Hi, the orthopaedic workshops we supply keep asking for a soft exoskeleton glove for people whose right hand is paralysed. It should open and close the hand on the wearer's own muscle signal, and move the thumb separately from the fingers. Many of them can't hold their wrist steady, so it has to do that too. Reckon on 150 a year, each fitted to a scan of the wearer's arm and hand.

They'll wear it all day, in the kitchen and in the rain, so IP44, and it should last three years at 150 grips a day. What sits on the arm may weigh 600 g. It mustn't reach more than 230 mm behind the wrist, so the elbow stays free, or stand more than 35 mm off the skin on the back of the forearm, so a loose sleeve goes over it. Thumb, index and middle fingertip should each press with at least 8 N, even with the finger straight. Fully open to fist in 3.5 seconds at most, and open wide enough for a 75 mm glass. Leave some bare skin at the tip of the thumb to feel with.

A grip has to hold without using current. If the power fails, the wearer must be able to get out of it, and putting it on and taking it off is a job for the other hand alone. A jammed motor must not burn anyone. Battery, main switch and display are in our belt pack, which is fixed: 7.4 V, 30 W for the arm unit, CAN, and a lead with a six-pole M9 bayonet plug. The muscle sensor is the 27 x 18 x 9 mm surface electrode the workshops already use, over the muscles that open the hand.

**Design reasoning**

**What a straight finger demands**

The middle finger is the worst case. Its pad lies about 126 mm ahead of the first hinge over the knuckle, so 8 N there needs 8 x 0.126 = 1.0 N m. Three years at 150 grips a day make about 164,000 load cycles.

**From the forearm to the fingertips**

1. **The drives lie side by side on the forearm.** A drive with this force is 107 mm long, motor and screw in line. The back of the hand offers about 70 mm, and four bought drives weigh 168 g, which a weak hand shouldn't carry at its end. Two layers on the forearm would be shorter across, but a second layer adds 13.4 mm to the 29 mm that one needs and breaks the 35 mm limit.

2. **One rod on the back of a digit pushes it shut and pulls it open.** Cables on the palm side would need a second set for opening. At a 10 mm lever each would pull 100 N, and round a right-angle bend it would press 140 N into the joint. Here a chain of hollow links carries the rod's thrust back to the splint.

3. **Four drives serve five digits.** One drive for three fingers would save weight, but would leave each about a third of the force, some 3 N. The little finger gets no drive: its cot is joined to the ring finger's, and the two share one rod.

4. **The links hook together without pins.** There are 31 hinges. Each link drops over the hooks of the one behind, tilted by 11 or 12 degrees, and 0.5 mm of slack lets the pushed rod draw the hooks into round seats. Each hook is 1.6 mm wide: at 1.2 mm it would bear 27 MPa when a grip stalls its motor, more than the 26 or so that I assume PA12 stands for three years. The rod runs 9.5 mm above the hooks at the knuckle and 6.5 mm on the finger. A finger's five knuckle hinges stop at 22 degrees each, 110 in all; its three finger hinges (four on the middle finger) stop at 29 each, 87 or more in all. A tongue roofs every gap and keeps the rod from buckling there.

5. **The stroke is 31 mm.** A fist takes 9.5 x 1.57 + 6.5 x 1.43 = 24 mm for 90 and 82 degrees, plus 4 mm of slack in eight hinges. The rest takes up the give of rod and chain. The thumb needs 21 mm, so a 10 mm sleeve on its rail ends the stroke.

6. **A fine screw holds the grip.** Each 13 mm motor has a 33:1 gearhead and a Tr 4 x 1 screw. Rated force is 2.3 N mm x 33 x 0.8 x 0.42 x 0.92 x 2π / 1 mm = 147 N; speed is 22,000 / 33 / 60 = 11 mm/s. The lead angle of 5.2 degrees is below the friction angle of 7, so the screw shouldn't run back. A 2 mm lead would be faster, but at about 10 degrees it would no longer lock itself. Some 132 N should reach the knuckle after friction: 132 x 9.5 / 126 = 10 N at the middle fingertip, before the silicone takes its share.

7. **A rail takes the rod's offset.** The rod passes beside the motor, 9.2 mm off the screw. At 147 N that is 1.35 N m, which would bend the 4 mm screw. A 20 mm carriage on a 3 mm rail takes it as about 68 N at each end. When the rod pushes, the frame hands its thrust to a shoulder in the splint; when it pulls, two M2 screws hold the frame.

8. **The rod is a nickel-titanium strand.** Its 0.34 mm wires strain by 0.17 / 22 = 0.8% in the tightest bend. It runs in PTFE liners through channels in the splint, curved at R 40 or more.

**Around the wearer**

9. **One PA12 splint runs from below the elbow to the knuckles.** It fixes the wrist and holds drives, liners and chains in line. Its basic wall is 2.5 mm, with hollows under 1.6 mm skins where it is thick.

10. **The glove is strips and fingertip cots.** A mould can't close round a hooked chain. So each chain gets three silicone strips, bonded in 4.5 mm half laps under the rigid link over the first bone, where no hinge stretches them. Each cot is moulded on its tip piece. The thumb's is open at the end.

11. **One hand has to open everything.** Each strap turns round a bar and closes on itself. The palm support slides into two keepers with latches. Without power the wearer opens these and peels off the cots.

12. **Heat, water and wiring.** The controller cuts a stalled motor after half a second. A 50 °C switch on each motor lies in one loop that stops all four drives, also if a core breaks. The cover sits on a foam cord, with an O-ring at each screw and mesh over the drive bay's seven air openings. Each motor's eight cores run back under its drive to one board; two more go to its home switch. Six cores link the board to the M9 socket, and three to the electrode.

**How the pieces are made**

- Splint, cover, palm support, frames, carriages and links: sintered PA12. Body shapes change with every scan, and links need undercuts and inner bores. Powder must be able to leave every hollow.
- Strips, cots and glove back: pressed silicone.
- Rod clamps: milled stainless 303. Strap catch: laser-cut stainless 430, so that magnets hold it.
- Driver board: FR4, surface-mounted.
- Straps: laser-cut webbing. Lining: 2 mm felt, formed over the arm's shape.
- Bought: drives, rods, rails, liners, electrode, socket, switches, seals and screws.

**Order of assembly**

1. Melt the bushings into the splint; fit electrode, inlet meshes and socket.
2. Build each drive aside and screw it into the bay. Thread its liner, feed the rod head first through carriage and liner, and clamp its tail.
3. Fit the board and plug the leads in.
4. Screw in the glove's back; slide in the palm support.
5. Mould each cot on its tip piece, hook up the chain, and stretch and bond its strips.
6. Slide each chain over its rod, screw down the base piece and clamp the rod's head.
7. Close the cover; fit lining, straps and catch.

For service, six screws open the cover. To take out a drive, stop its carriage clear of the two frame screws, then unplug and lift out the board, which lies in the rod's way. Loosen both clamps of the rod and draw it out to the rear, part the thermal loop and undo the two frame screws.

**Check against the brief**

- 600 g: missed. I estimate 675 g: splint and cover 225, drives 220, chains 85, glove 70, the rest 75. Leaving out the ring finger's drive, chain and share of the glove would save about (220 + 85 + 70) / 4 = 94 g and leave 581, but ring and little finger would stay still: do you want that, or 675 g? Locking clutches, if the screws need them, add to either weight, and even the lower one has only 19 g to spare.
- 7.4 V, 30 W: met; four stalled motors and the board draw 3.7 A, or 27 W.
- 230 mm behind the wrist: met by the arm unit, 204 with the socket; the belt lead's plug adds to that, and its length is to be checked, as is that of any locking clutches. 35 mm off the skin: met, 29 at the elbow rim.
- 8 N at thumb, index and middle finger: to be tested; 10 N calculated for the longest finger, less the silicone's stiffness.
- Open to fist in 3.5 s: met, 31 / 11.1 = 2.8 s moving freely.
- 75 mm glass: to be tested; I expect about 85 mm. A pulled finger stays some 10 degrees bent at the knuckle.
- Three years' grips: to be tested, and the weakest point. The hooks bear 132 / (2 x 1.6 x 2.26) = 18.3 MPa at the rated force, and 18.3 x 0.9 / 0.8 = 21 when a grip stalls its motor at 0.9 A, against about 26 that I assume PA12 stands for that long. The sum leaves out how the hooks and the lips behind them bend, so the test must load whole links. A broken hook drops what the hand holds.
- IP44, and safe touch with a jammed motor: to be tested.
- Grip held without current: to be tested with a greased and worn screw; the angles leave only 1.8 degrees in hand. A slipping grip can spill a hot drink: if the screw creeps, each drive needs a mechanical locking clutch that only the motor can turn, which adds length and weight. Wrist held, bare thumb tip: met. Thumb moved separately: its own drive allows it, but how one muscle signal calls for the thumb or the fingers isn't shown, and must be worked out before release.
- Release without power, and use with one hand: to be tested with wearers, as is how the fingers slide in the cots.
- Opening and closing on the muscle signal: to be tested; the thresholds are tuned to each wearer. CAN, the M9 plug and the given electrode: met.
- 150 a year, each to a scan: not yet proven; moulding and bonding the glove is the slow step.

The fingers' end joints aren't driven and only give with the silicone: is that fist enough for you, or must each finger's chain get a driven hinge there? There is no emergency stop on the arm: the belt switch and the plug cut the drives.

The model that follows has no locking clutches. I won't release it until the hooks have lasted their three years on test, the screws have held, and it is settled how the muscle signal calls for the thumb or the fingers. The weight and the end joints await your answer.

design.py (build123d, millimetres) builds the pieces and their assembly, and ends with product, the parts list, where each made piece names the folder of its shop programs. Its other words: bodies: what moves as one, the first standing still; joins: how the copies of a body hold; joints: a tree, each at 0 in the pose drawn; couples: gears, screws, belts and cables; cables: drawn only; order: each copy with the way it comes from, and how far; show: about six seconds of the product at work; stands: false if it is held, hung or bolted down; mounted: what a wall, door or bench holds; bends: pressed aside as the other moves; yearly: how many are made in a year; spec: the ratings, loads, sizes and flows of such a product; drives: what moves each axis; tools: tool points with their payload. Part 1 of 3:

FILE: design.py
"""Powered hand orthosis for a right hand: a forearm splint with four screw drives, whose push-pull rods bend four chains of hollow links on a silicone glove."""

import math
from bisect import bisect
from collections import defaultdict, namedtuple
from functools import cache

from build123d import *


# ---------------------------------------------------------------- splint
# Arm frame: origin in the wrist, x toward the fingers, y toward the thumb, z out of the back of the hand.
ARM_POSE = ((-101, 85, 70), -60, -6, 45)  # place, yaw, pitch, roll
WALL, LOFT_STEP = 2.5, 7
# The padded arm: x, centre y, centre z, half width, half height
ARM_ROWS = [(-196, -1, -6, 48, 43), (-140, -1, -7, 48, 43), (-95, -1, -7, 46, 41), (-50, 0, -3, 37, 32), (-25, 0, -2, 33, 28),
            (0, 2, -2, 32, 27), (25, 11, -1, 36, 25), (45, 19, 0, 42, 24), (70, 22, 0, 43, 24)]
# Height of the splint's outside over the arm: x, then one value for each bearing round the arm (0 is its back, plus the thumb's side)
BEARINGS = (-140, -100, -80, -60, -40, -20, 0, 20, 40, 60, 80, 100, 140)
HEIGHT_ROWS = [(-196, WALL, WALL, 5, 12, 16, 18, 19, 21, 22, 17, 10, WALL, WALL),
               (-150, WALL, WALL, 5, 12, 16, 20, 21, 22, 22.5, 18.5, 11, WALL, WALL),
               (-110, WALL, WALL, WALL, 5, 11, 19.5, 20, 20.5, 21.5, 18, 11.5, WALL, WALL),
               (-80, WALL, WALL, WALL, 3, 10, 20, 20, 21, 23, 19, 13, 3, 3),
               (-43, WALL, WALL, WALL, 3, 10.5, 19.5, 19, 20, 23, 21, 16, 4, 3),
               (-28, WALL, WALL, 3, 4, 6, 12, 15, 16, 18, 18, 15.5, 6, 4),
               (-10, WALL, WALL, 3, 4, 5, 7, 10, 11, 12, 14, 14, 8, 4),
               (12, WALL, WALL, WALL, 3, 4, 6, 8, 9, 10, 13, 9, 6, 4),
               (42, WALL, WALL, WALL, 3, 5, 7, 9, 9, 10.5, 14, 9, 5, 4),
               (56, WALL, WALL, WALL, 3, 4, 5, 7, 8, 9, 11, 7, 5, 4),
               (70, WALL, WALL, WALL, 3, 4, 4, 4, 4, 4, 5, 5, 5, 4)]
# Long edges: x, bearing on the little finger's side, bearing on the thumb's side
SPLINT_EDGES = [(-192, -104, 108), (-150, -116, 110), (-115, -108, 116), (-80, -82, 124), (-50, -70, 124), (-14, -76, 137),
                (18, -68, 112), (40, -53, 104), (56, -28, 104), (69, -18, 96)]
BAY_EDGES = [(-185, -76, 73), (-140, -75, 73), (-104, -33, 74), (-70, -32, 74), (-29, -32, 74)]
# Hollows under the skin: behind the bay, beside it, and beside the rods' channels, whose walls keep the pushed rods from bowing
HOLLOW_EDGES = ([(-193, -68, 84), (-183, -68, 84)], [(-180, 66, 87), (-110, 66, 87), (-62, 68, 87), (-42, 68, 86)], [(-96, -43, -28), (-66, -43, -28), (-36, -41, -28)],
                [(-33, 8, 17), (-16, 10, 20), (4, 14, 25), (18, 10, 25), (30, 4, 20)], [(-33, 30, 42), (-16, 33, 46), (4, 40, 53), (18, 39, 54), (30, 35, 51)],
                [(-33, 55, 71), (-16, 58, 77), (4, 67, 86), (18, 69, 84), (34, 64, 80)], [(-33, -19, -5), (-22, -18, -4), (-12, -12, -3), (8, -12, -1)])
HOLLOW_SKIN, BAY_FLOOR = 1.6, 1.8
COVER_EDGES = [(-189, -86, 80), (-138, -86, 80), (-100, -43, 81), (-70, -42, 81), (-32, -45, 81), (-14, -44, 81)]
RIM_ROWS = [(-196, 0.5, 3.8), (-194, -0.7, 5.2), (-192, -0.7, 5.2), (-190, 0.5, 3.8)]  # rolled elbow end: x, inside, proud of the splint
COVER_GAP, COVER_WALL, COVER_CORNERS = 1.85, 1.6, (10, 16)  # corners on the little finger's side: rear, front
COVER_CORD, SEAL_CORNER, SEAL_BUTT = 3, 3, 0.03  # foam cord, squeezed by 38%, and by 25% where the cover gives most; its ends are glued together, and it is drawn with eight sides
# Cover screws: x, bearing, depth of the head's seat, lean toward the little finger's side, length of the boss, which is rooted in the bay's floor, wall or a rib
COVER_SCREWS = [(-27, 26, 0.4, 0, 6.5), (-27, -28, 0.4, 0, 6.5), (-139, -70, 0.4, 0, 22), (-180, -71, 1.7, -6, 22), (-160, 64, 1.7, -6, 24), (-76, 72.5, 1.4, 6, 9)]
# Three hoops and a rib inside the cover, and a bead on its edge on the thumb's side, keep it down on the cord: edges, depth under its wall or height on it
COVER_RIBS = [*(([(x - COVER_WALL / 2, first, last), (x + COVER_WALL / 2, first, last)], depth) for x, first, last, depth in ((-182, -56, 70, 4), (-166, -38, 70, 3), (-76, -26, 58, 3))),
              ([(-134, -54, -52), (-104, -27, -25), (-70, -26, -24), (-38, -26, -24)], 6)]
COVER_BEAD = ([(-187, 77.5, 78.5), (-138, 77.5, 78.5), (-100, 78.5, 79.5), (-17, 78.3, 79.5)], 3)
OUTLETS = [(-66, 54), (-54, 54)]  # the air that comes in at the elbow leaves over the motors: x, bearing
SMALL_BUSHING, LARGE_BUSHING = (2, 3), (2.5, 4)  # thread, length
BOSS_D, COVER_GRIP = 7.5, 2
SCREW_RING, RING_SEAT = (2.5, 1), (4.8, 0.8)  # an O-ring under the cover seals each screw, and keeps it from dropping out
VENT = (-4, -25, 18, 8)  # oval window at the wrist: x, bearing, length, width
SEAM, SEAM_D = [(13, -22), (20, -12), (31, -6)], 2.4  # groove across the back of the hand: x, bearing
BEADS, BEAD_D = ([(-26, -64), (-25, -51), (-19, -42), (-8, -38), (2, -35), (12, -27)], [(13, -27), (8, -38), (6, -50)]), 3.6  # ribs round the wrist strap's end
DUCT_BEARINGS, DUCT_LIFT, DUCT_D = range(-12, 58, 14), 10.5, 5.5  # cooling channels in the elbow wall
MEMBRANE_D, MEMBRANE_T, MEMBRANE_SUNK = 10.2, 0.3, 0.6  # they keep splashes out of the channels
# Bridge to the thumb, in its base piece's frame: x, the two ends (y, z) of a slab, thickness
BRIDGE_ROWS = [(-26, (5, -1), (-10, -4.5), 5), (-18, (6.5, 0), (-14, -3.5), 6), (-10, (6.5, 0), (-19, -2), 5.5)]
LINING_XS, LINING_T, LINING_ROLL, LINING_EDGE = (-186, -8), 2, 28, 14

# ---------------------------------------------------------------- palm support, straps, catch
PALM_POSE = ((41, 0, 0), -10, 0, 0)
PALM_LINE = [(0, 28), (-10.5, 25), (-20.5, 17), (-25.5, 4), (-25.5, -11), (-16.5, -22), (0, -27.5), (20, -26), (41, -21), (59, -15.5), (71, -7), (73.5, 4)]
PALM_W, PALM_T, PALM_EDGE, PALM_PLAY = 24, 4, 1.2, 0.2
PALM_WIDTHS = [(0, PALM_W), (0.3, PALM_W), (0.75, 14), (1, 14)]  # it narrows from behind, to clear the thumb
PALM_ENDS, PALM_BEDS, PALM_NOTCHES = (0.035, 0.985), ((0.034, 0.12), (0.9, 0.986)), ((0.095, 0.26), (0.84, 0.925))  # shares of its line
# Each end slides from the front into a roofed keeper, over a rib that takes its pull; a latch in the bed closes behind it
KEEPERS, RIB_PLACES, LATCH_PLACES = ((0.024, 0.1), (0.91, 0.996)), (0.06, 0.96), (0.088, 0.924)
KEEPER_WALL, KEEPER_CORNER, KEEPER_RIB = 1.6, 2.5, (3, 1.5)
GUSSET, GUSSET_SPAN = [(-14.5, 3), (-26, -13), (-10, -7), (-10, -3)], (0.914, 0.994)  # it ties the keeper on the thumb's side to the splint
LATCH_L, LATCH_W, LATCH_SLIT, BARB_L, BARB_H, BARB_LEAD, BARB_BACK = 9.5, 4, 0.6, 2.6, 0.8, 25, 50
STRAP_T = 2
Strap = namedtuple("Strap", "x width start heading path back")  # path: flat, then radius and angle of the bend after it; back: how far its hook tape reaches past the last bend
WRIST_STRAP = Strap(-10, 25, (-30.5, 21.5), 252, [(14.5, 32, 108), (22, 16, 62)], 16)
ARM_STRAP = Strap(-80, 30, (-40, 26), 243, [(22, 42, 117), (28, 32, 78)], 5)
# On the thumb's side each strap turns round a bar of the splint. One hand draws it tight by its tab, and presses its hook tape on its own loops
STUD_AT, HOOK_TAPE_T, TAB_L = 7, 1.5, 10
STUD_HOLE, STUD_DOME = 4.4, (8, 3, 5.5)  # the stud's hole ends blind, under a low dome on the skin's side: its radius, and the depths of its rim and crown
BAR_AT, BAR_R, BAR_TAIL, BAR_GAP, LUG_T, LUG_ROOT = 8, 2, (5.5, 1.3), 4, 3.5, 16  # BAR_AT: past the strap's last bend; tail: length, radius
BAR_BED, BED_CORNER = (-11, 7.5), 3  # the flat under the bar, along the strap's way back
WRIST_EYELET, ARM_EYELET, EYELET_WALL, EYELET_PROUD = (2.7, 7), (7, 12), 0.3, 0.15  # bore, flange
CATCH_W, CATCH_L, CATCH_T, CATCH_SLOPE = 17, 18, 2.5, 35
CATCH_AT = (9, 12, 5)  # along the strap, toward the hand, over the strap
CATCH_PIN, CATCH_PIN_L, CATCH_PIN_AT = 4, 12, -4
CATCH_GROOVE, CATCH_MAGNET, MAGNET_AT = (1.5, 0.5, 2), (4, 3), 5.5  # a magnet lies on each side of the pin
# The boss under the catch: toward the hand, width, top and foot over the strap
CATCH_BOSS = [(-22, 12, -2, -8), (-14, 20, 5, -9), (-5, 23, 10, -10), (3, 23, 10.5, -11), (12, 23, 5, -13), (19, 19, -1, -13), (23, 10, -7, -13)]

# ---------------------------------------------------------------- chains
# Link frame: origin in the rear face, midway up the silicone; x toward the fingertip, z away from the finger.
# Every link hangs on the hooks of the one behind it. The pushed rod draws them into their round seats, as drawn; the taut chain then carries its thrust back,
# and can yield only by bending. At any bend the rod keeps its lever over the hooks: 9.5 at the knuckle, 6.5 on the finger.
# tilt: at the stop; slack: lets the hooks into their seats; lip, cheek: walls behind and beside them; hook: their overlap; axis: their height;
# rib: the stop's reach over them; chin: the tongue's reach ahead of them; entry: the tilt at which a link drops over them
Size = namedtuple("Size", "half top pitch tilt slack lip cheek hook axis rib chin entry nose edge")
KNUCKLE = Size(8, 14, 10.5, 22, 0.5, 3, 3.2, 1.6, 1.3, 7.5, 2.2, 12, 8, 1.3)
FINGER = Size(6.9, 11.5, 8, 29, 0.5, 2.3, 2.8, 1.6, 1.8, 5.4, 1.4, 11, 6.5, 0.8)
PLAY, BUTT, SOLE, GLUE_GAP = 0.3, 0.1, -0.5, 0.1  # round the tongue; between link faces when straight; the underside; on a glued diameter
HOOD, ROOF_WALL, ROOF_TIP = 0.9, 0.8, 0.4  # wall over the tongue; the tongue's wall over the rod
HOOK_R, HOOK_SEAT, HOOK_TIP, HOOK_PLAY = 1.8, 0.4, 0.3, 0.2  # radius, depth of the seat, full width past the centre, play to the cheek
RIB_CAP, HEEL = 0.8, 0.5  # the rib's ridge, over its stop face; the chamfer on a link's heel, which swings past the link behind it
# Rod: 1 x 19 strand of 0.34 nickel-titanium wires in a PTFE jacket, with a steel sleeve swaged on each end; its tightest bend, R 22, strains a wire by 0.8%
ROD_D, ROD_BORE, ROD_TAIL, ROD_HEAD, TAIL_AT = 2, 2.4, 57, 7, 5
LINER_D, LINER_BORE, LINER_CHANNEL, LINER_RIB, LINER_SEAT = 3, 2.2, 3.3, 5.8, 4  # PTFE; grease closes the channel round it
GLOVE_TOP, FOOT, GLOVE_RIM, GLOVE_EDGE, GLOVE_PLAY = 1.5, 2, 2.5, 0.5, 0.05
WING_L, WING_T, WING_OUT, WING_EYE, WING_AT = 3.4, 1, 1.8, 1, 2.1  # WING_AT: behind a link's front face
BASE_L, BASE_HEAD, BASE_SEAT, BASE_FLANGE, BASE_SPINE, BASE_SCREW = 22, 8.5, 2.5, 2.5, 3, (-12, 5.2)
BASE_SLOPE, BASE_BEND, SEAT_DEPTH = 12, 40, 4  # the rod's climb through the base piece, and the radius that ends it
TIP_HOOD, TIP_BROW, TIP_L, TIP_HALF, TIP_LEDGE, TIP_NOTCH = 14, 2, 29, 5.3, 3.6, 8
# A slotted skirt with a flange hangs from each side of the tip piece, deep in the cot, whose silicone closes through the slots
SKIRT_XS, SKIRT_T, SKIRT_FOOT, SKIRT_OUT = (9.5, 27), 1.3, -3.4, 1.9
SKIRT_SLOTS, SKIRT_SLOT_L, SKIRT_PITCH = 3, 3.4, 4.8
CLAMP_L, CLAMP_W, CLAMP_H, CLAMP_ROD, CLAMP_HOLE, CLAMP_PROUD = 6.5, 5.5, 6, 2.2, 2.1, 0.5
CLAMP_AT, CLAMP_SLOPE = (19.5, 5.2), 12  # where the rod passes its middle; bore and clamp lie in one line
CLAMP_THREAD, CLAMP_RING = (3, 4), (4.4, 0.4)  # M3, depth; the counterbore round it
LONG, SHORT, TAPER_START, TAPER_END = 26, 24, 10.5, 6  # the last: behind the front face
CORE_W, CORE_END, CORE_TOP = 8.2, 4, 6  # the long link is cored out under the rod's bore, up to a wall behind its front face
# Each of a digit's three strips hangs on a pair of the long link's wings. The middle one lies under the other two, in half laps that no hinge stretches
STRIP_JOINTS, STRIP_LAP, LAP_Z = (11.5, 5.5), 4.5, (SOLE - FOOT) / 2  # from the long link's rear and front face
# knuckle_bends, finger_bend: of each hinge behind and ahead of the long link, as drawn; fingers: hinges ahead of it; travel: the carriage's;
# done: of that travel, as drawn; curl: of all finger hinges over it. A fist meets the palm support 3 before the end, which leaves travel for the give of rod and chain
# take_up: the carriage runs this much farther back, to its home, since a pulled chain closes its slack before it opens the digit
Digit = namedtuple("Digit", "base knuckle_bends long fingers finger_bend done travel curl take_up")
TRAVEL, TAKE_UP, KNUCKLE_BENDS = 27, 4, (13, 12, 10, 5, 5)
DIGITS = {"ring": Digit(((63.5, 8.5, 28.5), -3.5, -5, -13), KNUCKLE_BENDS, LONG, 3, 10, 9.8, TRAVEL, 82, TAKE_UP),
          "middle": Digit(((74, 34, 26.5), -2.5, -3, -17), KNUCKLE_BENDS, LONG, 4, 10, 9.8, TRAVEL, 82, TAKE_UP),
          "index": Digit(((65, 58, 17.5), -0.5, -1, -21), KNUCKLE_BENDS, SHORT, 3, 10, 9.8, TRAVEL, 82, TAKE_UP),
          "thumb": Digit(((26, 55.5, -21.5), 31, 26, -82), (7, 4, 4), SHORT, 3, 7, 6, 19, 64, 2)}
# The glove's back lies under the splint, which is screwed to two bushings in it
BACK_EDGES, BACK_T, BACK_SCREWS = [(18, -18, 52), (45, -36, 70), (75, -34, 72)], 2.4, [(42, 9), (42, 35)]
BACK_BOSS, BACK_GRIP, RISER_XS = (6, 1.6), 2.6, (-6, -1.5)  # boss: diameter, height
LONG_FINGERS = ("ring", "middle", "index")
# Cots, in the tip piece's frame: x, y, z of the finger's middle, radius, rise of the back under the tip piece
COT_WALL, COT_PAST, COT_NARROW, COT_FLAT = 2.1, 3, 0.9, 1.2  # a finger is narrower than it is high, and flat under the tip piece
COT_ROWS = {"ring": [(-4, 0, -10, 11.3, 1.5), (24, 0, -10, 11.3, 1.6), (36, -1, -13, 10.8, 1.4), (47, -5, -20, 8.8, 0)],
            "middle": [(-7, 0, -10, 11.5, 1.5), (24, 0, -10.5, 11.3, 1.9), (34, 0, -14.5, 10.8, 1.2), (45, 0, -21, 10, 0)],
            "index": [(-3, 0, -10, 11.3, 1.5), (24, 0, -10.3, 11.2, 1.8), (35, 0, -12.5, 10.8, 1), (45, 0, -16, 10, 0)],
            "thumb": [(0, 0, -10.5, 11.8, 1.5), (24, 0, -10.5, 11.5, 1.7), (31, 0, -11, 11.3, 1.2), (38, 0, -12, 10.8, 0)],
            "little": [(-18, -21.5, -6, 10.3, 0), (0, -20, -10, 11, 0), (24, -18.5, -18, 10.5, 0)]}
# A saddle with a stepped rear edge lies on the little finger's cot, and runs over into the ring finger's: x, the two ends (y, z) of a slab, thickness
SADDLE_ROWS = [(0.5, (-18, -2.5), (-13, -3.5), 5), (2, (-19, -2), (-11, -3), 8.5), (5, (-19.5, -2.5), (-9, -3.6), 11), (9, (-19.5, -4.3), (-7.5, -4.2), 12), (16, (-19.5, -7.8), (-6, -4.4), 12.5),
               (23, (-18.5, -12), (-4.5, -4.8), 12.5), (28, (-17, -15), (-3.5, -6), 12), (32, (-15, -17), (-3, -7), 9), (33.5, (-14, -17), (-3, -8), 4)]
NAIL_RIDGE = ((38.5, 0.3, -10), (16.5, 7, 7), 33)  # on the ring finger's cot: centre, half sizes, slope

# ---------------------------------------------------------------- drives
# Drive frame: origin where the screw's axis meets the gearhead's face, x toward the hand. The motor lies ahead of it, the screw behind.
DRIVE_X = -82
DRIVE_POSES = {"ring": (-11, 41.5, 3.5, 5.5, 9), "middle": (10, 42.5, -1, 5.5, -3.5), "index": (30, 34, -5.5, 5.5, -36), "thumb": (45.5, 18.5, -3, 4, -56)}  # y, z, yaw, pitch, roll
# Bought as one: motor, gearhead with thrust bearings for 300 N, self-locking Tr 4 x 1 screw and square nut
MOTOR_D, MOTOR_L, GEAR_L, PILOT_D, PILOT_L, FACE_HOLE, FACE_THREAD = 13, 48, 23, 6.2, 2, 4.9, (1.6, 3.2)
SCREW_D, SCREW_L, LEAD, NUT_W, NUT_L, NUT_CORNER = 4, 51, 1, 6, 7, 0.8
MOTOR_WALL, FACE_GRIP, REAR_WALL, REAR_WALL_SIDE, CARRIAGE_L = 4.2, 2.5, 4, 3, 20
STROKE = TRAVEL + TAKE_UP
STOP_L = STROKE - DIGITS["thumb"].travel - DIGITS["thumb"].take_up  # a sleeve on the rail ends the thumb's stroke
HOME_X = -MOTOR_WALL - STROKE - CARRIAGE_L
FRAME_L = REAR_WALL - HOME_X
FRAME_SOLE, FRAME_FLOOR, FRAME_TOP, FRAME_BACK, FRAME_WEB, FRAME_EDGE, WEB_TOP = -5.3, -3.5, 8.1, -8.2, 1.5, 3.4, 4.4
FRAME_HEEL = 1  # a chamfer under the web, where the next drive's carriage passes
RAIL_D, RAIL_L, RAIL_Z, RAIL_PLAY = 3, 58, 5.6, 0.1  # the greased rail keeps the rod's moment off the screw, and ties the frame's walls together
ROD_Y, ROD_Z, WING_SIDE, WING_FOOT, WING_TOP = 8.2, -4.2, 11, -7.5, 1.2  # the carriage's wing holds the rod's clamp
WING_BACK, WING_KNEE, WING_FILLET = 5.4, -5.5, 0.8  # its root is thick, down to the knee; under that, the motor's lead passes
HOME_MAGNET, SENSOR, SENSOR_AT = (3, 2), (2.5, 7), (-4.1, 4.9)  # a reed switch in the rear wall tells when the digit is open
FRAME_SCREWS, SINK_HOLE, SINK_D, LEAD_IN = [(-52, -4.4), (-10, -4.4)], 2.2, 4.6, 0.3  # these and the face screws go in with thread locker
PAD_W, PAD_L, SHOULDER, LINER_STEP, DRIVE_CORNER, KEY_HOLE, STOP_D = 6, 8, 3, 1.7, 3, 3.4, 4.6
PITCHES, THREAD_SPARE, POINT_ANGLE = {3: 0.5}, 1.6, 140
# Two points that draw each liner on its way to the hand: x, bearing, height over the arm. Its least radius is 40.
LINER_WAYS = {"ring": [(-10, 4.5, 4), (6, 11.5, 1)], "middle": [(2, 26, 3), (12, 43, 5)], "index": [(5, 53, 5), (8, 68, 18.5)], "thumb": [(-20, 80.5, 9), (-9.5, 90.5, 7)]}
MOTOR_RATED, MOTOR_PEAK, MOTOR_RPM, GEAR_RATIO = 2.3, 2.6, 22000, 33  # mN m at 0.8 A and 0.9 A; speed at 7.4 V while the hand closes freely
GEAR_ETA, SCREW_ETA, RAIL_ETA = 0.8, 0.42, 0.92  # the screw's lead angle is 5.2 degrees, its friction angle 7: it holds a grip without current
THERMO, THERMO_AT, THERMO_ROLL, THERMO_BED = (13.5, 5.4, 2.4), 38, 50, 0.6  # a thermal switch on each motor's can: size, place, depth of its bed of heat-conducting adhesive

# ---------------------------------------------------------------- electrics
BOARD_POSE = ((-167.5, 13, 39.5), 0, 0, -15)
BOARD_L, BOARD_W, BOARD_T, BOARD_CORNER = 34, 64, 1.2, 2
BOARD_HOLES = [(-13.5, 20), (7, 18.5), (-13.5, -28.5), (7, -28.5)]
# JST SH (1 A a pole; the motors' are plugged from above), PH (2 A a pole) and GH sockets: width, depth, height; and where each lies on the board, with its heading
CONNECTORS = {"Motor": (12, 4.25, 2.9), "Supply": (15.9, 7.6, 5.5), "Sensor": (7, 4.05, 4.25), "Thermal": (4, 4.25, 2.9)}
MOUTH_X, MOUTH_Y = 13.5, BOARD_W / 2 - 0.8
MOUTHS = [*(("Motor", MOUTH_X, y, 0) for y in (-22.2, -7.4, 7.4, 22.2)), ("Supply", 1, MOUTH_Y, 90), ("Sensor", -3, -MOUTH_Y, -90), ("Thermal", -12, MOUTH_Y, 90)]
PLUG_OUT, PLUG_WALL, PLUG_GRIP = 2, 0.5, 0.05  # a plug is held by friction
POST_D, CORE_D, RIBBON_AT = 6, 0.7, (1.7, -7.1)  # each motor's lead runs back under its drive
# The thermal switches' two cores run forward in the hollow beside the bay (x; bearing and height), and climb round the thumb's motor (y, z, slope), where they cross the drives
THERMO_XS, THERMO_WAY, THERMO_CLIMB, THERMO_CROSSING = (-168, -140, -110, -90, -72), (81, 5.5), [(11.8, -1.2, -60), (6.3, 4.5, -50)], 22
ELECTRODE, ELECTRODE_AT, ELECTRODE_LUG = (27, 18, 9), (-158, -52), 18
ELECTRODE_DROP, ELECTRODE_CORNER, ELECTRODE_GAP, ELECTRODE_CORD = 6.5, 3, 1.35, 2  # from its lugs to the skin; the gap round it squeezes a foam cord by a third
SOCKET_D, SOCKET_L, PANEL_T, SOCKET_AT = 9, 6, 3, (60, 8.5)  # M9 x 0.5 panel thread; length behind the wall; bearing and height in the elbow wall
SOCKET_FLAT, SOCKET_FLANGE, SOCKET_NUT = 3.8, (12, 1.5), (11, 2.5)

# ---------------------------------------------------------------- pen
PEN_POSE = ((22.4, 19.3, 0), 0, -94.5, 0)
PEN_D, PEN_L, PEN_POINT, PEN_BAND, PEN_LIFT = 10, 152, 21, (124, 135), 130

UP, DOWN = (Align.CENTER, Align.CENTER, Align.MIN), (Align.CENTER, Align.CENTER, Align.MAX)
AHEAD = (Align.MIN, Align.CENTER, Align.MIN)
ALONG_X, ALONG_Y = Rot(0, 90, 0), Rot(-90, 0, 0)


# ================================================================ helpers
def posed(at, yaw, pitch, roll):
    return Pos(*at) * Rot(0, 0, yaw) * Rot(0, pitch, 0) * Rot(roll, 0, 0)


def point(place, x=0, y=0, z=0):
    return (place * Pos(x, y, z)).position


def way(place, x=0, y=0, z=0):
    return (point(place, x, y, z) - place.position).normalized()


def tan(degrees):
    return math.tan(math.radians(degrees))


def steps(start, end, count):
    return [start + (end - start) * k / (count - 1) for k in range(count)]


def ease(rows, x):
    """A table's values at x, on smooth curves through its rows that never overshoot them."""
    def rates(k):
        k = min(max(k, 0), len(rows) - 2)
        return [(b - a) / (rows[k + 1][0] - rows[k][0]) for a, b in zip(rows[k][1:], rows[k + 1][1:])]

    def slopes(k):
        return [2 * p * q / (p + q) if p * q > 0 else 0 for p, q in zip(rates(k - 1), rates(k))]

    k = min(max(bisect([row[0] for row in rows], x) - 1, 0), len(rows) - 2)
    h = rows[k + 1][0] - rows[k][0]
    t = (x - rows[k][0]) / h
    return [(1 + 2 * t) * (1 - t) ** 2 * a + t * (1 - t) ** 2 * h * p + t * t * (3 - 2 * t) * b + t * t * (t - 1) * h * q
            for a, b, p, q in zip(rows[k][1:], rows[k + 1][1:], slopes(k), slopes(k + 1))]


def on_arm(x, bearing, lift):
    y, z, a, b = ease(ARM_ROWS, x)
    return Vector(x, y + (a + lift) * math.sin(math.radians(bearing)), z + (b + lift) * math.cos(math.radians(bearing)))


def over_arm(lift):
    return lambda x, bearing: lift


def over_splint(lift):
    return lambda x, bearing: ease(list(zip(BEARINGS, ease(HEIGHT_ROWS, x))), bearing)[0] + lift


def upright(x, bearing, height):
    """A frame on a surface round the arm: z out of it, x toward the hand."""
    def at(dx, turn):
        return on_arm(x + dx, bearing + turn, height(x + dx, bearing + turn))

    along = at(2, 0) - at(-2, 0)
    return Plane(at(0, 0), along, along.cross(at(0, 2) - at(0, -2))).location


def shell_section(x, first, last, inner, outer, rounded):
    """A shell's outline across the arm, between two bearings and two heights."""
    bearings = steps(first, last, 19)
    low, high = ([on_arm(x, b, height(x, b)) for b in bearings] for height in (inner, outer))
    ends = []
    for k, before in ((0, 1), (-1, -2)):
        bulge = (low[k] - low[before]).normalized() * min((high[k] - low[k]).length * 0.5, 2.5)
        ends.append(Edge.make_bezier(low[k], low[k] + bulge, high[k] + bulge, high[k]) if rounded else Edge.make_line(low[k], high[k]))
    low, high = (Edge.make_spline(row, parameters=list(range(len(row)))) for row in (low, high))
    return Wire([high, ends[1], low, ends[0]])


def shell(edges, inner, outer, rounded=False, ruled=False):
    """A shell along the arm, between the edges of a table and two heights."""
    start, end = edges[0][0], edges[-1][0]
    return Solid.make_loft([shell_section(x, *ease(edges, x), inner, outer, rounded) for x in steps(start, end, max(round((end - start) / LOFT_STEP), 1) + 1)], ruled)


def strap_path(strap):
    """To the bar, round it, and back on itself. Bends away from the strap's smooth face count as negative."""
    _, radius, angle = strap.path[-1]
    reach, over = math.hypot(BAR_AT, radius + BAR_R), radius + HOOK_TAPE_T - BAR_R
    lean = math.degrees(math.acos(over / reach) - math.asin(BAR_AT / reach))
    return [*strap.path, (BAR_AT, -BAR_R, -180 - lean), (math.sqrt(reach ** 2 - over ** 2), -radius - HOOK_TAPE_T, lean - angle), (strap.back + TAB_L, 0, 0)]


def flats(path):
    """Where each flat of a band starts, in the band's own frame: x along it, z from its loops to its smooth face."""
    places = [Location()]
    for flat, radius, angle in path[:-1]:
        places.append(places[-1] * Pos(flat, 0, radius) * Rot(0, -angle, 0) * Pos(0, 0, -radius))
    return places


def strap_place(strap):
    c, s = math.cos(math.radians(strap.heading)), math.sin(math.radians(strap.heading))
    return Plane((strap.x, *strap.start), (0, c, s), (0, -s, c)).location


def strap_start(strap):
    """A frame on the inner face of a strap's fixed end: x along the strap, z away from the arm."""
    return strap_place(strap) * Pos(0, 0, STRAP_T) * Rot(180, 0, 0)


def bar_place(strap):
    """In the middle of the bar's round side: x back along the strap, z away from the arm."""
    return strap_place(strap) * flats(strap_path(strap))[len(strap.path)] * Pos(BAR_AT, 0, -BAR_R) * Rot(0, 180, 0)


def tape_place(strap):
    """Where the strap's way back meets its way out."""
    path = strap_path(strap)
    return strap_place(strap) * flats(path)[-2] * Pos(path[-2][0], 0, 0)


# ================================================================ layout, in the arm frame
ARM, PALM = posed(*ARM_POSE), posed(*PALM_POSE)
Link = namedtuple("Link", "piece place length size bend")  # size and bend: of the hinge behind it


def rod_z(size):
    return size.top - HOOD - PLAY - ROOF_WALL - ROD_BORE / 2


def seat_x(size):
    return size.lip + HOOK_R


def pivot(size):
    """A link tilts on the hooks that lie in its seats."""
    return Pos(seat_x(size), 0, size.axis)


def bent(size, angle):
    return Pos(size.slack, 0, 0) * pivot(size) * Rot(0, angle, 0) * pivot(size).inverse()


def rod_arm(size):
    return rod_z(size) - size.axis


def knuckles(digit):
    """The number of knuckle links."""
    return len(digit.knuckle_bends) - 1


def closed_share(digit):
    return digit.done / digit.travel


def chain(digit):
    """The links of a digit from the knuckle to the tip, in its base piece's frame."""
    rear = [("Knuckle link", KNUCKLE.pitch)] * knuckles(digit) + [("Long link" if digit.long == LONG else "Short link", digit.long)]
    front = [("Finger link", FINGER.pitch)] * (digit.fingers - 1) + [("Tip piece", TIP_L)]
    hinges = [(KNUCKLE, bend) for bend in digit.knuckle_bends] + [(FINGER, digit.finger_bend)] * digit.fingers
    place, links = Location(), []
    for (piece, length), (size, bend) in zip(rear + front, hinges):
        links.append(Link(piece, place * bent(size, bend), length, size, bend))
        place = links[-1].place * Pos(length, 0, 0)
    return links


BASES = {name: posed(*digit.base) for name, digit in DIGITS.items()}
DRIVES = {name: posed((DRIVE_X, y, z), *angles) for name, (y, z, *angles) in DRIVE_POSES.items()}
THERMO_SEATS = {name: drive * Pos(THERMO_AT, 0, 0) * Rot(THERMO_ROLL, 0, 0) for name, drive in DRIVES.items()}
BASE_CREST = Pos(-BASE_BEND * tan(BASE_SLOPE / 2), 0, rod_z(KNUCKLE))
BASE_MOUTH = Pos(-BASE_L, 0, rod_z(KNUCKLE) - (BASE_L + BASE_CREST.position.X) * tan(BASE_SLOPE)) * Rot(0, -BASE_SLOPE, 0)
TIP_LINE = Pos(CLAMP_AT[0], 0, CLAMP_AT[1]) * Rot(0, CLAMP_SLOPE, 0)
BOARD = posed(*BOARD_POSE)
COVER_SEATS = [upright(x, bearing, over_splint(COVER_GAP + COVER_WALL)) * Rot(lean, 0, 0) * Pos(0, 0, -depth) for x, bearing, depth, lean, _ in COVER_SCREWS]
OUTLET_SEATS = [upright(x, bearing, over_splint(COVER_GAP + COVER_WALL)) * Pos(0, 0, -MEMBRANE_SUNK) for x, bearing in OUTLETS]
ELECTRODE_SEAT = upright(*ELECTRODE_AT, over_arm(ELECTRODE_DROP - LINING_T))
SOCKET_SEAT = Pos(on_arm(RIM_ROWS[0][0], *SOCKET_AT)) * Rot(0, -90, 0)
MEMBRANE_SEATS = [Pos(on_arm(RIM_ROWS[0][0] + MEMBRANE_SUNK, bearing, DUCT_LIFT)) * Rot(0, -90, 0) for bearing in DUCT_BEARINGS]
ELBOW_WALL = BAY_EDGES[0][0] - RIM_ROWS[0][0]
STRAPS = {"Wrist": WRIST_STRAP, "Forearm": ARM_STRAP}
STUD_SEAT = strap_start(WRIST_STRAP) * Pos(STUD_AT, 0, 0)
CATCH_BASE = strap_start(ARM_STRAP) * Pos(CATCH_AT[0], 0, STRAP_T) * Rot(0, 0, 90)
CATCH = CATCH_BASE * Pos(CATCH_AT[1], 0, CATCH_AT[2] + 2 * PLAY) * Rot(0, CATCH_SLOPE, 0)
MAGNET_SEATS = [CATCH * Pos(CATCH_PIN_AT, side * MAGNET_AT, -CATCH_T - CATCH_MAGNET[1]) for side in (-1, 1)]
# Heat-set bushings: the face that each is flush with
FRAME_BUSHINGS = [drive * Pos(x, y, FRAME_SOLE) for drive in DRIVES.values() for x, y in FRAME_SCREWS]
SMALL_BUSHINGS = (FRAME_BUSHINGS + [base * Pos(BASE_SCREW[0], side * BASE_SCREW[1], BASE_SEAT) for base in BASES.values() for side in (-1, 1)]
                  + [BOARD * Pos(x, y, 0) for x, y in BOARD_HOLES] + [ELECTRODE_SEAT * Pos(side * ELECTRODE_LUG, 0, 0) for side in (-1, 1)])
BACK_SEATS = [upright(x, bearing, over_arm(BACK_BOSS[1])) for x, bearing in BACK_SCREWS]
LARGE_BUSHINGS = [seat * Pos(0, 0, -COVER_GRIP) for seat in COVER_SEATS] + [STUD_SEAT]


@cache
def liner_curve(name):
    """From the motor's end, through the splint, to the base piece."""
    start, end = DRIVES[name] * Pos(MOTOR_L, ROD_Y, ROD_Z), BASES[name] * BASE_MOUTH
    run = (end.position - start.position).length / 5
    return Edge.make_bezier(start.position, point(start, run), *(on_arm(*p) for p in LINER_WAYS[name]), point(end, -run), end.position)


def in_lengths(curve, count):
    return [curve.trim(k / count, (k + 1) / count) for k in range(count)]


def liner_path(name):
    """The curve, after a straight run beside the motor, in which the rod's tail is guided, and with a straight end for its seat."""
    curve = liner_curve(name)
    seats = point(DRIVES[name], LINER_STEP, ROD_Y, ROD_Z), point(BASES[name] * BASE_MOUTH, LINER_SEAT)
    return Wire([Edge.make_line(seats[0], curve @ 0), *in_lengths(curve, 4), Edge.make_line(curve @ 1, seats[1])])


def pipe(path, d):
    return Solid.sweep(Face(Wire.make_circle(d / 2, Plane(path @ 0, z_dir=path % 0))), path)


@cache
def palm_path():
    return Edge.make_spline([Vector(0, y, z) for y, z in PALM_LINE])


def palm_front(share):
    """A frame on the palm support's front edge: z along it, x toward the fingers, y away from the hand."""
    return Plane(palm_path() @ share + Vector(PALM_W / 2, 0, 0), (1, 0, 0), palm_path() % share)


def palm_width(share):
    return ease(PALM_WIDTHS, share)[0]


# ================================================================ splint, cover, straps
def catch_boss():
    sections = []
    for x, width, top, foot in CATCH_BOSS:
        with BuildSketch(Plane(CATCH_BASE * Pos(x, 0, foot) * Plane.YZ.location)) as section:
            RectangleRounded(width, top - foot, min(width, top - foot) / 5, align=(Align.CENTER, Align.MIN))
        sections.append(section.sketch.face().outer_wire())
    return Solid.make_loft(sections)


def slab_loft(rows):
    slabs = []
    for x, one, other, thickness in rows:
        with BuildSketch(Plane.YZ.offset(x)) as slab:
            SlotCenterPoint((Vector(one) + Vector(other)) / 2, one, thickness)
        slabs.append(slab.sketch.face().outer_wire())
    return Solid.make_loft(slabs)


def ridge(places, d, side):
    """A round rib (side -1) or groove (1) on the splint's skin, through places (x, bearing); it runs out at both ends."""
    line, sections = Edge.make_spline([Vector(x, bearing) for x, bearing in places]), []

    def on_skin(share, lift):
        x, bearing, _ = line @ min(max(share, 0), 1)
        return on_arm(x, bearing, over_splint(lift)(x, bearing))

    for share in steps(0, 1, 13):
        full = min(1, 0.3 + 8 * min(share, 1 - share))
        heading = on_skin(share + 0.02, 0) - on_skin(share - 0.02, 0)
        sections.append(Wire.make_circle(full * d / 2, Plane(on_skin(share, side * d * (0.25 - 0.15 * full)), side * (on_skin(share, 1) - on_skin(share, 0)).project_to_plane(Plane((0, 0, 0), z_dir=heading)), heading)))
    return Solid.make_loft(sections)


def bar_section():
    """A drop, whose tail lies between the strap's two runs."""
    length, radius = BAR_TAIL
    lean = math.degrees(2 * math.atan((BAR_R - radius) / length))
    upper = Vector(0, 1).rotate(Axis.Z, -lean)
    tail = Vector(length, radius - BAR_R)
    with BuildSketch(Plane.XZ) as section:
        with BuildLine():
            ThreePointArc((0, -BAR_R), (-BAR_R, 0), upper * BAR_R)
            Line(upper * BAR_R, tail + upper * radius)
            ThreePointArc(tail + upper * radius, tail + Vector(radius, 0), (length, -BAR_R))
            Line((length, -BAR_R), (0, -BAR_R))
        make_face()
    return section.sketch.face()


def bar_lugs(width):
    """The bed under a strap's bar, and a lug at each of its ends."""
    (start, end), top = BAR_BED, BAR_R + 0.5
    with BuildPart() as lugs:
        with BuildSketch(Plane.XY.offset(-BAR_R - BAR_GAP)):
            with Locations((start, 0)):
                RectangleRounded(end - start, width + 2, BED_CORNER, align=(Align.MIN, Align.CENTER))
        extrude(amount=BAR_R - LUG_ROOT)
        for side in (-1, 1):
            with BuildSketch(Plane.XZ.offset(side * (width + 1) / 2)) as lug:
                Polygon((-BAR_R - 1, top), (start, -LUG_ROOT), (0, -LUG_ROOT), (end + 0.5, -BAR_GAP), (end + 0.5, top), align=None)
                fillet(lug.vertices(), BAR_R)
            extrude(amount=LUG_T, dir=(0, -side, 0))
    return lugs.part


def strap_bars():
    with BuildPart() as bars:
        for strap in STRAPS.values():
            extrude(bar_place(strap) * bar_section(), amount=(strap.width + LUG_T) / 2, both=True)
    return bars.part


def splint_fittings():
    """Seats, posts and bosses, which grow out of the middle of the splint's wall."""
    with BuildPart() as fittings:
        for drive in DRIVES.values():
            with Locations(*(drive * Pos(x, y, FRAME_SOLE) for x, y in FRAME_SCREWS)):
                Box(PAD_L, PAD_W, 14, align=DOWN)
            # the frame's thrust goes into a shoulder, and a rib beside the motor guides the rod's tail
            with Locations(drive * Pos(-FRAME_L - SHOULDER, FRAME_SCREWS[0][1], FRAME_FLOOR + 2)):
                Box(SHOULDER + 4, PAD_W, 16, align=(Align.MIN, Align.CENTER, Align.MAX))
            with Locations(drive * Pos(PLAY, ROD_Y, ROD_Z + LINER_RIB / 2)):
                Box(MOTOR_L + 6, LINER_RIB, 16, align=(Align.MIN, Align.CENTER, Align.MAX))
        with Locations(*(BOARD * Pos(x, y, 0) for x, y in BOARD_HOLES)):
            Cylinder(POST_D / 2, 24, align=DOWN)
        for seat, (*_, height) in zip(LARGE_BUSHINGS, COVER_SCREWS):
            with Locations(seat):
                Cylinder(BOSS_D / 2, height, align=DOWN)
        with Locations(ELECTRODE_SEAT):
            Box(2 * ELECTRODE_LUG + 7, ELECTRODE[1] + 2 * ELECTRODE_GAP + 4, 7, align=DOWN)
        with Locations(STUD_SEAT):
            Cylinder(6, 9, align=DOWN)
        add([bar_place(strap) * bar_lugs(strap.width) for strap in STRAPS.values()])
        add([catch_boss(), BASES["thumb"] * slab_loft(BRIDGE_ROWS)])
        with BuildSketch(*(Plane(base * Pos(-BASE_L - 2, 0, BASE_SEAT - SEAT_DEPTH)) for base in BASES.values())):
            RectangleRounded(BASE_L + 2 - BASE_HEAD, 2 * KNUCKLE.half + 3, 3, align=(Align.MIN, Align.CENTER))
        extrude(amount=SEAT_DEPTH + PLAY)
        add(shell([(-196, -140, 145), (-120, -140, 145), (80, -140, 145)], over_arm(-22), over_arm(HOLLOW_SKIN / 4)), mode=Mode.SUBTRACT)
    return fittings.part


def stud_dome():
    radius, rim, crown_depth = STUD_DOME
    with BuildPart() as dome:
        with Locations((0, 0, radius - crown_depth)):
            Sphere(radius, rotation=(0, -90, 0))
        split(bisect_by=Plane.XY.offset(-rim), keep=Keep.BOTTOM)
    return dome.part


def socket_section(more=0):
    """The socket's thread has a flat, so that turning the plug can't turn it."""
    with BuildSketch() as section:
        Circle(SOCKET_D / 2 + more)
        with Locations((SOCKET_FLAT + more, 0)):
            Rectangle(SOCKET_D, SOCKET_D, align=(Align.MIN, Align.CENTER), mode=Mode.SUBTRACT)
    return section.sketch.face()


def splint_recesses():
    """Everything that is cut out of the splint, but for the bay, the groove, the hollows, the rods' channels, and the room for the palm support and its latches."""
    with BuildPart() as cuts:
        # recesses for the base pieces, and room for the glove ahead of them
        with Locations(*(base * Pos(-BASE_L - PLAY, 0, BASE_SEAT) for base in BASES.values())):
            Box(BASE_L, 2 * (KNUCKLE.half + PLAY), 20, align=AHEAD)
        with BuildSketch(*(Plane(base * Pos(15 - BASE_HEAD - PLAY, 0, -14)) for base in BASES.values())):
            RectangleRounded(30, 2 * KNUCKLE.half + 11, 4)
        extrude(amount=32)
        with Locations(BASES["index"] * Pos(1 - BASE_HEAD, 5, -35)):
            Box(30, 30, 50, align=Align.MIN)
        # beds for the drives
        for drive in DRIVES.values():
            with Locations(drive * Pos(-FRAME_L - BUTT, FRAME_BACK - PLAY, FRAME_SOLE)):
                Box(FRAME_L + BUTT, FRAME_EDGE - FRAME_BACK + 2 * PLAY, 10, align=Align.MIN)
            add(rod_bore(drive, 0, MOTOR_L + 1, MOTOR_D + 2 * PLAY))
        # beds for the straps' ends; the forearm strap's is a slot under the catch
        for strap in STRAPS.values():
            with Locations(strap_start(strap) * Pos(-0.5, 0, 0)):
                Box(30, strap.width + 1, STRAP_T + 2 * PLAY if strap is ARM_STRAP else 8, align=AHEAD)
            with Locations(bar_place(strap) * Pos(BAR_BED[0] - 0.5, 0, -BAR_R - BAR_GAP)):
                Box(30, strap.width + 1, BAR_GAP + BAR_R, align=AHEAD)
        with Locations(CATCH * Pos(0, 0, -CATCH_T)):
            Box(CATCH_L + 2 * PLAY, CATCH_W + 2 * PLAY, 6, align=UP)
            with Locations((CATCH_PIN_AT, 0, 0)):
                Cylinder(CATCH_PIN / 2 + PLAY, CATCH_PIN_L + 0.5, align=DOWN)
        with Locations(*MAGNET_SEATS):
            Cylinder(CATCH_MAGNET[0] / 2 + 0.1, CATCH_MAGNET[1], align=UP)
        # windows and cooling channels
        with BuildSketch(Plane(upright(*VENT[:2], over_arm(-3)))):
            Ellipse(VENT[2] / 2, VENT[3] / 2)
        extrude(amount=16)
        with Locations(*MEMBRANE_SEATS):
            Cylinder(DUCT_D / 2, 8)
            Cylinder(MEMBRANE_D / 2 + 0.2, 2, align=UP)
        with BuildSketch(Plane(ELECTRODE_SEAT)):
            RectangleRounded(*(size + 2 * ELECTRODE_GAP for size in ELECTRODE[:2]), ELECTRODE_CORNER + ELECTRODE_GAP)
        extrude(amount=9, both=True)
        extrude(SOCKET_SEAT * socket_section(0.2), amount=4, both=True)
        with Locations(SOCKET_SEAT * Pos(0, 0, -PANEL_T)):
            Cylinder(SOCKET_FLANGE[0] / 2 + PLAY, ELBOW_WALL - PANEL_T + 0.5, align=DOWN)
        # sockets for the glove's bosses, and sunk holes for its screws
        with Locations(*BACK_SEATS):
            Cone(BACK_BOSS[0] / 2 + 1 + 2 * PLAY, BACK_BOSS[0] / 2 + PLAY, BACK_BOSS[1] + 2, align=DOWN)
            Cylinder(1.2, BACK_GRIP, align=UP)
            with Locations((0, 0, BACK_GRIP)):
                Cylinder(2.2, 10, align=UP)
        # spot faces and holes for the bushings
        with Locations(*LARGE_BUSHINGS[:-1]):
            Cylinder(BOSS_D / 2 + PLAY, 4, align=UP)
        with Locations(*(seat * Pos(0, 0, 0.2) for seat in LARGE_BUSHINGS[:-1])):
            Cylinder(1.75, 5.2, align=DOWN)
        with Locations(STUD_SEAT * Pos(0, 0, 0.2)):
            Cylinder(1.75, STUD_HOLE + 0.2, align=DOWN)
        with Locations(*(seat * Pos(0, 0, 0.2) for seat in SMALL_BUSHINGS)):
            Cylinder(1.5, 3.8, align=DOWN)
    return cuts.part


def palm_room(start, end, half, rear):
    """Room along the palm support, open toward the fingers."""
    with BuildPart() as room:
        for share in steps(start, end, 8):
            with BuildSketch(palm_front(share)):
                with Locations((-palm_width(share) - rear, 0)):
                    Rectangle(2 * PALM_W, 2 * half, align=(Align.MIN, Align.CENTER))
        loft()
    return room.part


def keepers():
    with BuildPart() as sleeves:
        for start, end in KEEPERS:
            for share in steps(start, end, 5):
                with BuildSketch(palm_front(share)):
                    RectangleRounded(palm_width(share) + PALM_PLAY + KEEPER_WALL, PALM_T + 2 * (PALM_PLAY + KEEPER_WALL), KEEPER_CORNER, align=(Align.MAX, Align.CENTER))
            loft()
        for share in steps(*GUSSET_SPAN, 5):
            with BuildSketch(palm_front(share)):
                Polygon(*GUSSET, align=None)
        loft()
    return sleeves.part


def latch_windows():
    with BuildPart() as windows:
        with Locations(*(palm_front(share).location * Pos(-LATCH_L, 0, 0) for share in LATCH_PLACES)):
            Box(2 * LATCH_L, 2.5 * PALM_T, LATCH_W + 2 * LATCH_SLIT, align=(Align.MIN, Align.MAX, Align.CENTER))
    return windows.part


def keeper_catches():
    """The rib on each keeper's bed, and the latch beside it."""
    bed, tip = -PALM_T / 2 - PALM_PLAY, BARB_H - PALM_T / 2
    with BuildPart() as catches:
        for share in RIB_PLACES:
            with Locations(palm_front(share).location * Pos(-1, bed + KEEPER_RIB[1], 0)):
                Box(palm_width(share) - 0.5, KEEPER_RIB[1] + 0.5, KEEPER_RIB[0] - 2 * PALM_PLAY, align=(Align.MAX, Align.MAX, Align.CENTER))
        with BuildSketch(*map(palm_front, LATCH_PLACES)):
            Polygon((-LATCH_L - 1, bed - 0.05), (-LATCH_L - 1, bed - KEEPER_WALL), (BARB_L, bed - KEEPER_WALL), (BARB_L, bed), (BARB_L - (tip - bed) / tan(BARB_LEAD), tip),
                    (BUTT, tip), (BUTT - (tip - bed) / tan(BARB_BACK), bed - 0.05), align=None)
        extrude(amount=LATCH_W / 2, both=True)
    return catches.part


def elbow_rim():
    """The rolled edge, which closes the bay and stands proud of the cover."""
    def outside(proud):
        return lambda x, bearing: min(over_splint(proud)(x, bearing), 1.4 * over_splint(0)(x, bearing) + proud - 4.6)

    first, last = SPLINT_EDGES[0][1] - 2, SPLINT_EDGES[0][2] + 2
    return Solid.make_loft([shell_section(x, first, last, over_arm(inside), outside(proud), True) for x, inside, proud in RIM_ROWS])


@cache
def make_splint():
    with BuildPart() as splint:
        add(shell(SPLINT_EDGES, over_arm(0), over_splint(0), rounded=True))
        add([elbow_rim(), *(ridge(places, BEAD_D, -1) for places in BEADS)], clean=False)
        add([shell(BAY_EDGES, over_arm(BAY_FLOOR), over_arm(32)), ridge(SEAM, SEAM_D, 1)], clean=False, mode=Mode.SUBTRACT)
        add([shell(edges, over_arm(HOLLOW_SKIN), over_splint(-HOLLOW_SKIN)) for edges in HOLLOW_EDGES], clean=False, mode=Mode.SUBTRACT)
        add([pipe(Wire([liner_curve(name).trim(0.03, 1)]), LINER_RIB - 0.4) for name in DIGITS], clean=False)
        add(splint_fittings(), clean=False)
        add(STUD_SEAT * stud_dome(), clean=False)
        add(splint_recesses(), clean=False, mode=Mode.SUBTRACT)
        add([PALM * palm_room(*notch, 2 * PALM_T, 2 * PALM_PLAY) for notch in PALM_NOTCHES], clean=False, mode=Mode.SUBTRACT)
        add(PALM * keepers(), clean=False)
        add([PALM * palm_room(*bed, PALM_T / 2 + PALM_PLAY, PALM_PLAY) for bed in PALM_BEDS], clean=False, mode=Mode.SUBTRACT)
        add(PALM * latch_windows(), clean=False, mode=Mode.SUBTRACT)
        add([PALM * keeper_catches(), strap_bars()], clean=False)
        add([pipe(liner_path(name), LINER_CHANNEL) for name in DIGITS], clean=False, mode=Mode.SUBTRACT)
        add([rod_bore(drive * Pos(0, ROD_Y, ROD_Z), 0, LINER_STEP + 1) for drive in DRIVES.values()], clean=False, mode=Mode.SUBTRACT)
    return splint.part

def cover_corner(x, radius, ahead):
    """What rounding takes off a corner on the little finger's side."""
    first = ease(COVER_EDGES, x)[0]
    middle = upright(x - ahead * radius / 3, first + radius / 3, over_splint(COVER_GAP + COVER_WALL / 2))

    def flat(x, bearing):
        spot = Plane(middle).to_local_coords(on_arm(x, bearing, over_splint(COVER_GAP + COVER_WALL / 2)(x, bearing)))
        return Vector(spot.X, spot.Y)

    back = x - ahead * radius
    corner, side, end = flat(x, first - 1.5), flat(back, ease(COVER_EDGES, back)[0] - 1.5), flat(x, first + radius)
    beyond = (2 * corner - side - end) / 3
    with BuildPart() as waste:
        with BuildSketch(Plane(middle)):
            with BuildLine():
                Bezier(side, corner, end)
                Polyline(end, end + beyond, corner + beyond, side + beyond, side)
            make_face()
        extrude(amount=radius / 2, both=True)
    return waste.part


@cache
def make_cover():
    with BuildPart() as cover:
        add(shell(COVER_EDGES, over_splint(COVER_GAP), over_splint(COVER_GAP + COVER_WALL), rounded=True))
        add([cover_corner(COVER_EDGES[0][0], COVER_CORNERS[0], -1), cover_corner(COVER_EDGES[-1][0], COVER_CORNERS[1], 1)], mode=Mode.SUBTRACT)
        for edges, depth in COVER_RIBS:
            add(shell(edges, over_splint(COVER_GAP - depth), over_splint(COVER_GAP + COVER_WALL / 2), ruled=True), clean=False)
        add(shell(COVER_BEAD[0], over_splint(COVER_GAP + COVER_WALL / 2), over_splint(COVER_GAP + COVER_WALL + COVER_BEAD[1]), rounded=True), clean=False)
        for seat, (_, _, depth, *_) in zip(COVER_SEATS, COVER_SCREWS):
            with Locations(seat * Pos(0, 0, -COVER_GRIP)):
                Cylinder(BOSS_D / 2, COVER_GRIP + depth - 1, align=UP)
        with Locations(*OUTLET_SEATS):
            Cylinder(DUCT_D / 2, 2 * COVER_WALL, mode=Mode.SUBTRACT)
            Cylinder(MEMBRANE_D / 2 + 0.2, 2, align=UP, mode=Mode.SUBTRACT)
        with Locations(*COVER_SEATS):
            Cylinder(2.8, 3, align=UP, mode=Mode.SUBTRACT)
            Cylinder(1.45, 2 * COVER_GRIP + 1, mode=Mode.SUBTRACT)
            with Locations((0, 0, RING_SEAT[1] - COVER_GRIP)):
                Cylinder(RING_SEAT[0] / 2, RING_SEAT[1] + 0.2, align=DOWN, mode=Mode.SUBTRACT)
    return cover.part


@cache
def make_o_ring(bore, cord):
    with BuildPart() as ring:
        Torus((bore + cord) / 2, cord / 2)
    return ring.part


@cache
def make_cover_seal():
    rear, front = COVER_EDGES[0][0] + 2, COVER_EDGES[-1][0] - 6
    low, high = ([(x, ease(COVER_EDGES, x)[side] + inward) for x in steps(rear + SEAL_CORNER, front - corner, 27)] for side, inward, corner in ((0, 5.5, 6), (1, -3, 12)))
    ring = ([(rear, b) for b in steps(SEAL_BUTT, high[0][1] - SEAL_CORNER, 8)] + high + [(front, b) for b in steps(high[-1][1] - 14, low[-1][1] + 8, 8)]
            + low[::-1] + [(rear, b) for b in steps(low[0][1] + SEAL_CORNER, -SEAL_BUTT, 8)])
    # the corners are rounded by cutting each once more
    ring = [ring[0], *((x + (x1 - x) * t, b + (b1 - b) * t) for (x, b), (x1, b1) in zip(ring, ring[1:]) for t in (0.25, 0.75)), ring[-1]]
    frames = [upright(x, b, over_splint(COVER_GAP / 2 + BUTT)) for x, b in ring]
    with BuildPart() as seal:
        sections = []
        for k, frame in enumerate(frames):
            heading = frames[min(k + 1, len(frames) - 1)].position - frames[max(k - 1, 0)].position
            place = Plane(frame.position, heading.cross(way(frame, z=1)), heading).location
            sections.append(Wire.make_polygon([point(place * Rot(0, 0, turn), COVER_CORD / 2) for turn in range(0, 360, 45)]))
        add(Solid.make_loft(sections, ruled=True))
    return seal.part


def lining_form(inner, outer):
    """The back of the forearm, turned so that the lining's middle is up."""
    return Rot(LINING_ROLL, 0, 0) * shell([(x, LINING_ROLL - 100, LINING_ROLL + 100) for x in (LINING_XS[0] - 8, LINING_XS[1] + 8)], over_arm(inner), over_arm(outer))


@cache
def make_lining():
    with BuildPart() as lining:
        add(lining_form(-LINING_T, 0))
        with Locations((LINING_XS[0], 0, LINING_EDGE)):
            Box(LINING_XS[1] - LINING_XS[0], 140, 60, align=AHEAD, mode=Mode.INTERSECT)
    return lining.part


@cache
def make_palm_support():
    with BuildPart() as support:
        for share in steps(*PALM_ENDS, 30):
            with BuildSketch(palm_front(share)):
                RectangleRounded(palm_width(share), PALM_T, PALM_EDGE, align=(Align.MAX, Align.CENTER))
        loft()
        with Locations(*(palm_front(share).location * Pos(1, KEEPER_RIB[1] - PALM_T / 2, 0) for share in RIB_PLACES)):
            Box(PALM_W + 2, PALM_T, KEEPER_RIB[0], align=(Align.MAX, Align.MAX, Align.CENTER), mode=Mode.SUBTRACT)
    return support.part


# Where each strap's eyelet lies: along it, across it
WRIST_EYE, ARM_EYE = (STUD_AT, 0), (CATCH_AT[0], -2.5)


def ribbon(path, width, low, high):
    """A band along flats and bends, between two heights."""
    with BuildPart() as band:
        for place, (flat, radius, angle) in zip(flats(path), path):
            with BuildSketch(Plane(place * Pos(flat, 0, (low + high) / 2) * Plane.YZ.location), mode=Mode.PRIVATE) as section:
                Rectangle(width, high - low)
            if flat:
                extrude(section.sketch, amount=-flat)
            if angle:
                revolve(section.sketch, axis=Axis(point(place, flat, 0, radius), (0, -angle, 0)), revolution_arc=abs(angle))
    return band.part


def strap_band(strap, eye, bore):
    """Loop-faced webbing, with a hole for the eyelet at its first end."""
    with BuildPart() as band:
        add(ribbon(strap_path(strap), strap.width, 0, STRAP_T))
        with Locations(eye):
            Cylinder(bore / 2 + EYELET_WALL, STRAP_T, align=UP, mode=Mode.SUBTRACT)
    return band.part


@cache
def make_wrist_strap():
    return strap_band(WRIST_STRAP, WRIST_EYE, WRIST_EYELET[0])


@cache
def make_forearm_strap():
    return strap_band(ARM_STRAP, ARM_EYE, ARM_EYELET[0])


@cache
def make_eyelet(bore, flange):
    """As set: its flanges are pressed into the webbing."""
    with BuildPart() as eyelet:
        Cylinder(bore / 2 + EYELET_WALL, STRAP_T, align=UP)
        with Locations((0, 0, -EYELET_PROUD), (0, 0, STRAP_T - EYELET_WALL)):
            Cylinder(flange / 2, EYELET_WALL, align=UP)
        Cylinder(bore / 2, 2 * STRAP_T, mode=Mode.SUBTRACT)
    return eyelet.part


@cache
def make_hook_tape(name):
    strap = STRAPS[name]
    _, radius, angle = strap_path(strap)[-2]
    return ribbon([(0, radius, angle), (strap.back, 0, 0)], strap.width, -HOOK_TAPE_T, 0)


@cache
def make_catch():
    """A square button whose pin locks the forearm strap in its slot; two magnets keep it in. It stays there while the splint is put on and taken off."""
    with BuildPart() as catch:
        Box(CATCH_L, CATCH_W, CATCH_T, align=DOWN)
        with Locations((CATCH_GROOVE[2], 0, 0)):
            Box(CATCH_GROOVE[0], CATCH_W, CATCH_GROOVE[1], align=DOWN, mode=Mode.SUBTRACT)
    return catch.part


@cache
def make_catch_pin():
    with BuildPart() as pin:
        Cylinder(CATCH_PIN / 2, CATCH_PIN_L, align=DOWN)
        chamfer(pin.edges().sort_by(Axis.Z)[0], 0.5)
    return pin.part


# ================================================================ chains
def arch(half, top, foot, plane=Plane.YZ):
    """Upright sides under a round top."""
    with BuildSketch(plane) as section:
        with BuildLine():
            Polyline((-half, top - half), (-half, foot), (half, foot), (half, top - half))
            ThreePointArc((half, top - half), (0, top), (-half, top - half))
        make_face()
    return section.sketch.face()


def neck(size):
    """Half the tongue's width."""
    return size.half - size.cheek - HOOK_PLAY - size.hook - PLAY


def hook_plan(size, z, ahead, room=False):
    """The tongue, or the room for it, seen from above at a height: it tapers ahead of the hooks."""
    hook_x = seat_x(size) + size.slack + ahead + BUTT * room
    wide = neck(size) + PLAY + size.hook + HOOK_PLAY * room
    side = [(-1, wide), (hook_x + HOOK_TIP, wide), (hook_x + size.chin, neck(size) + PLAY * room)]
    with BuildSketch(Plane.XY.offset(z)) as plan:
        Polygon(*((x, -y) for x, y in side), *side[::-1], align=None)
    return plan.sketch.face().outer_wire()


def prow(size, room=False):
    """The taper leans forward by the tilt at which a link drops over it. That leaves a thick wall ahead of the seats, and a thick rib above them."""
    heights = (SOLE - 1, size.axis, size.top) if room else (SOLE - 1, size.top)
    leans = [(z - size.axis) * tan(size.entry) for z in heights]
    return Solid.make_loft([hook_plan(size, z, max(lean, 0) if room else lean, room) for z, lean in zip(heights, leans)], ruled=True)


def stop_face(size):
    """The foot and the top of the lip's face over the seat, from the hooks' axis. It leans back by what a link tilts past its entry."""
    foot = Vector(HOOK_SEAT - HOOK_R, math.sqrt(HOOK_R ** 2 - (HOOK_R - HOOK_SEAT) ** 2))
    return foot, Vector(foot.X - (size.rib - foot.Y) * tan(size.tilt - size.entry), size.rib)


def rib_face(size):
    """The same on the tongue, which meets it at full tilt."""
    return [(end + Vector(BUTT / 2, 0)).rotate(Axis.Z, -size.tilt) for end in stop_face(size)]
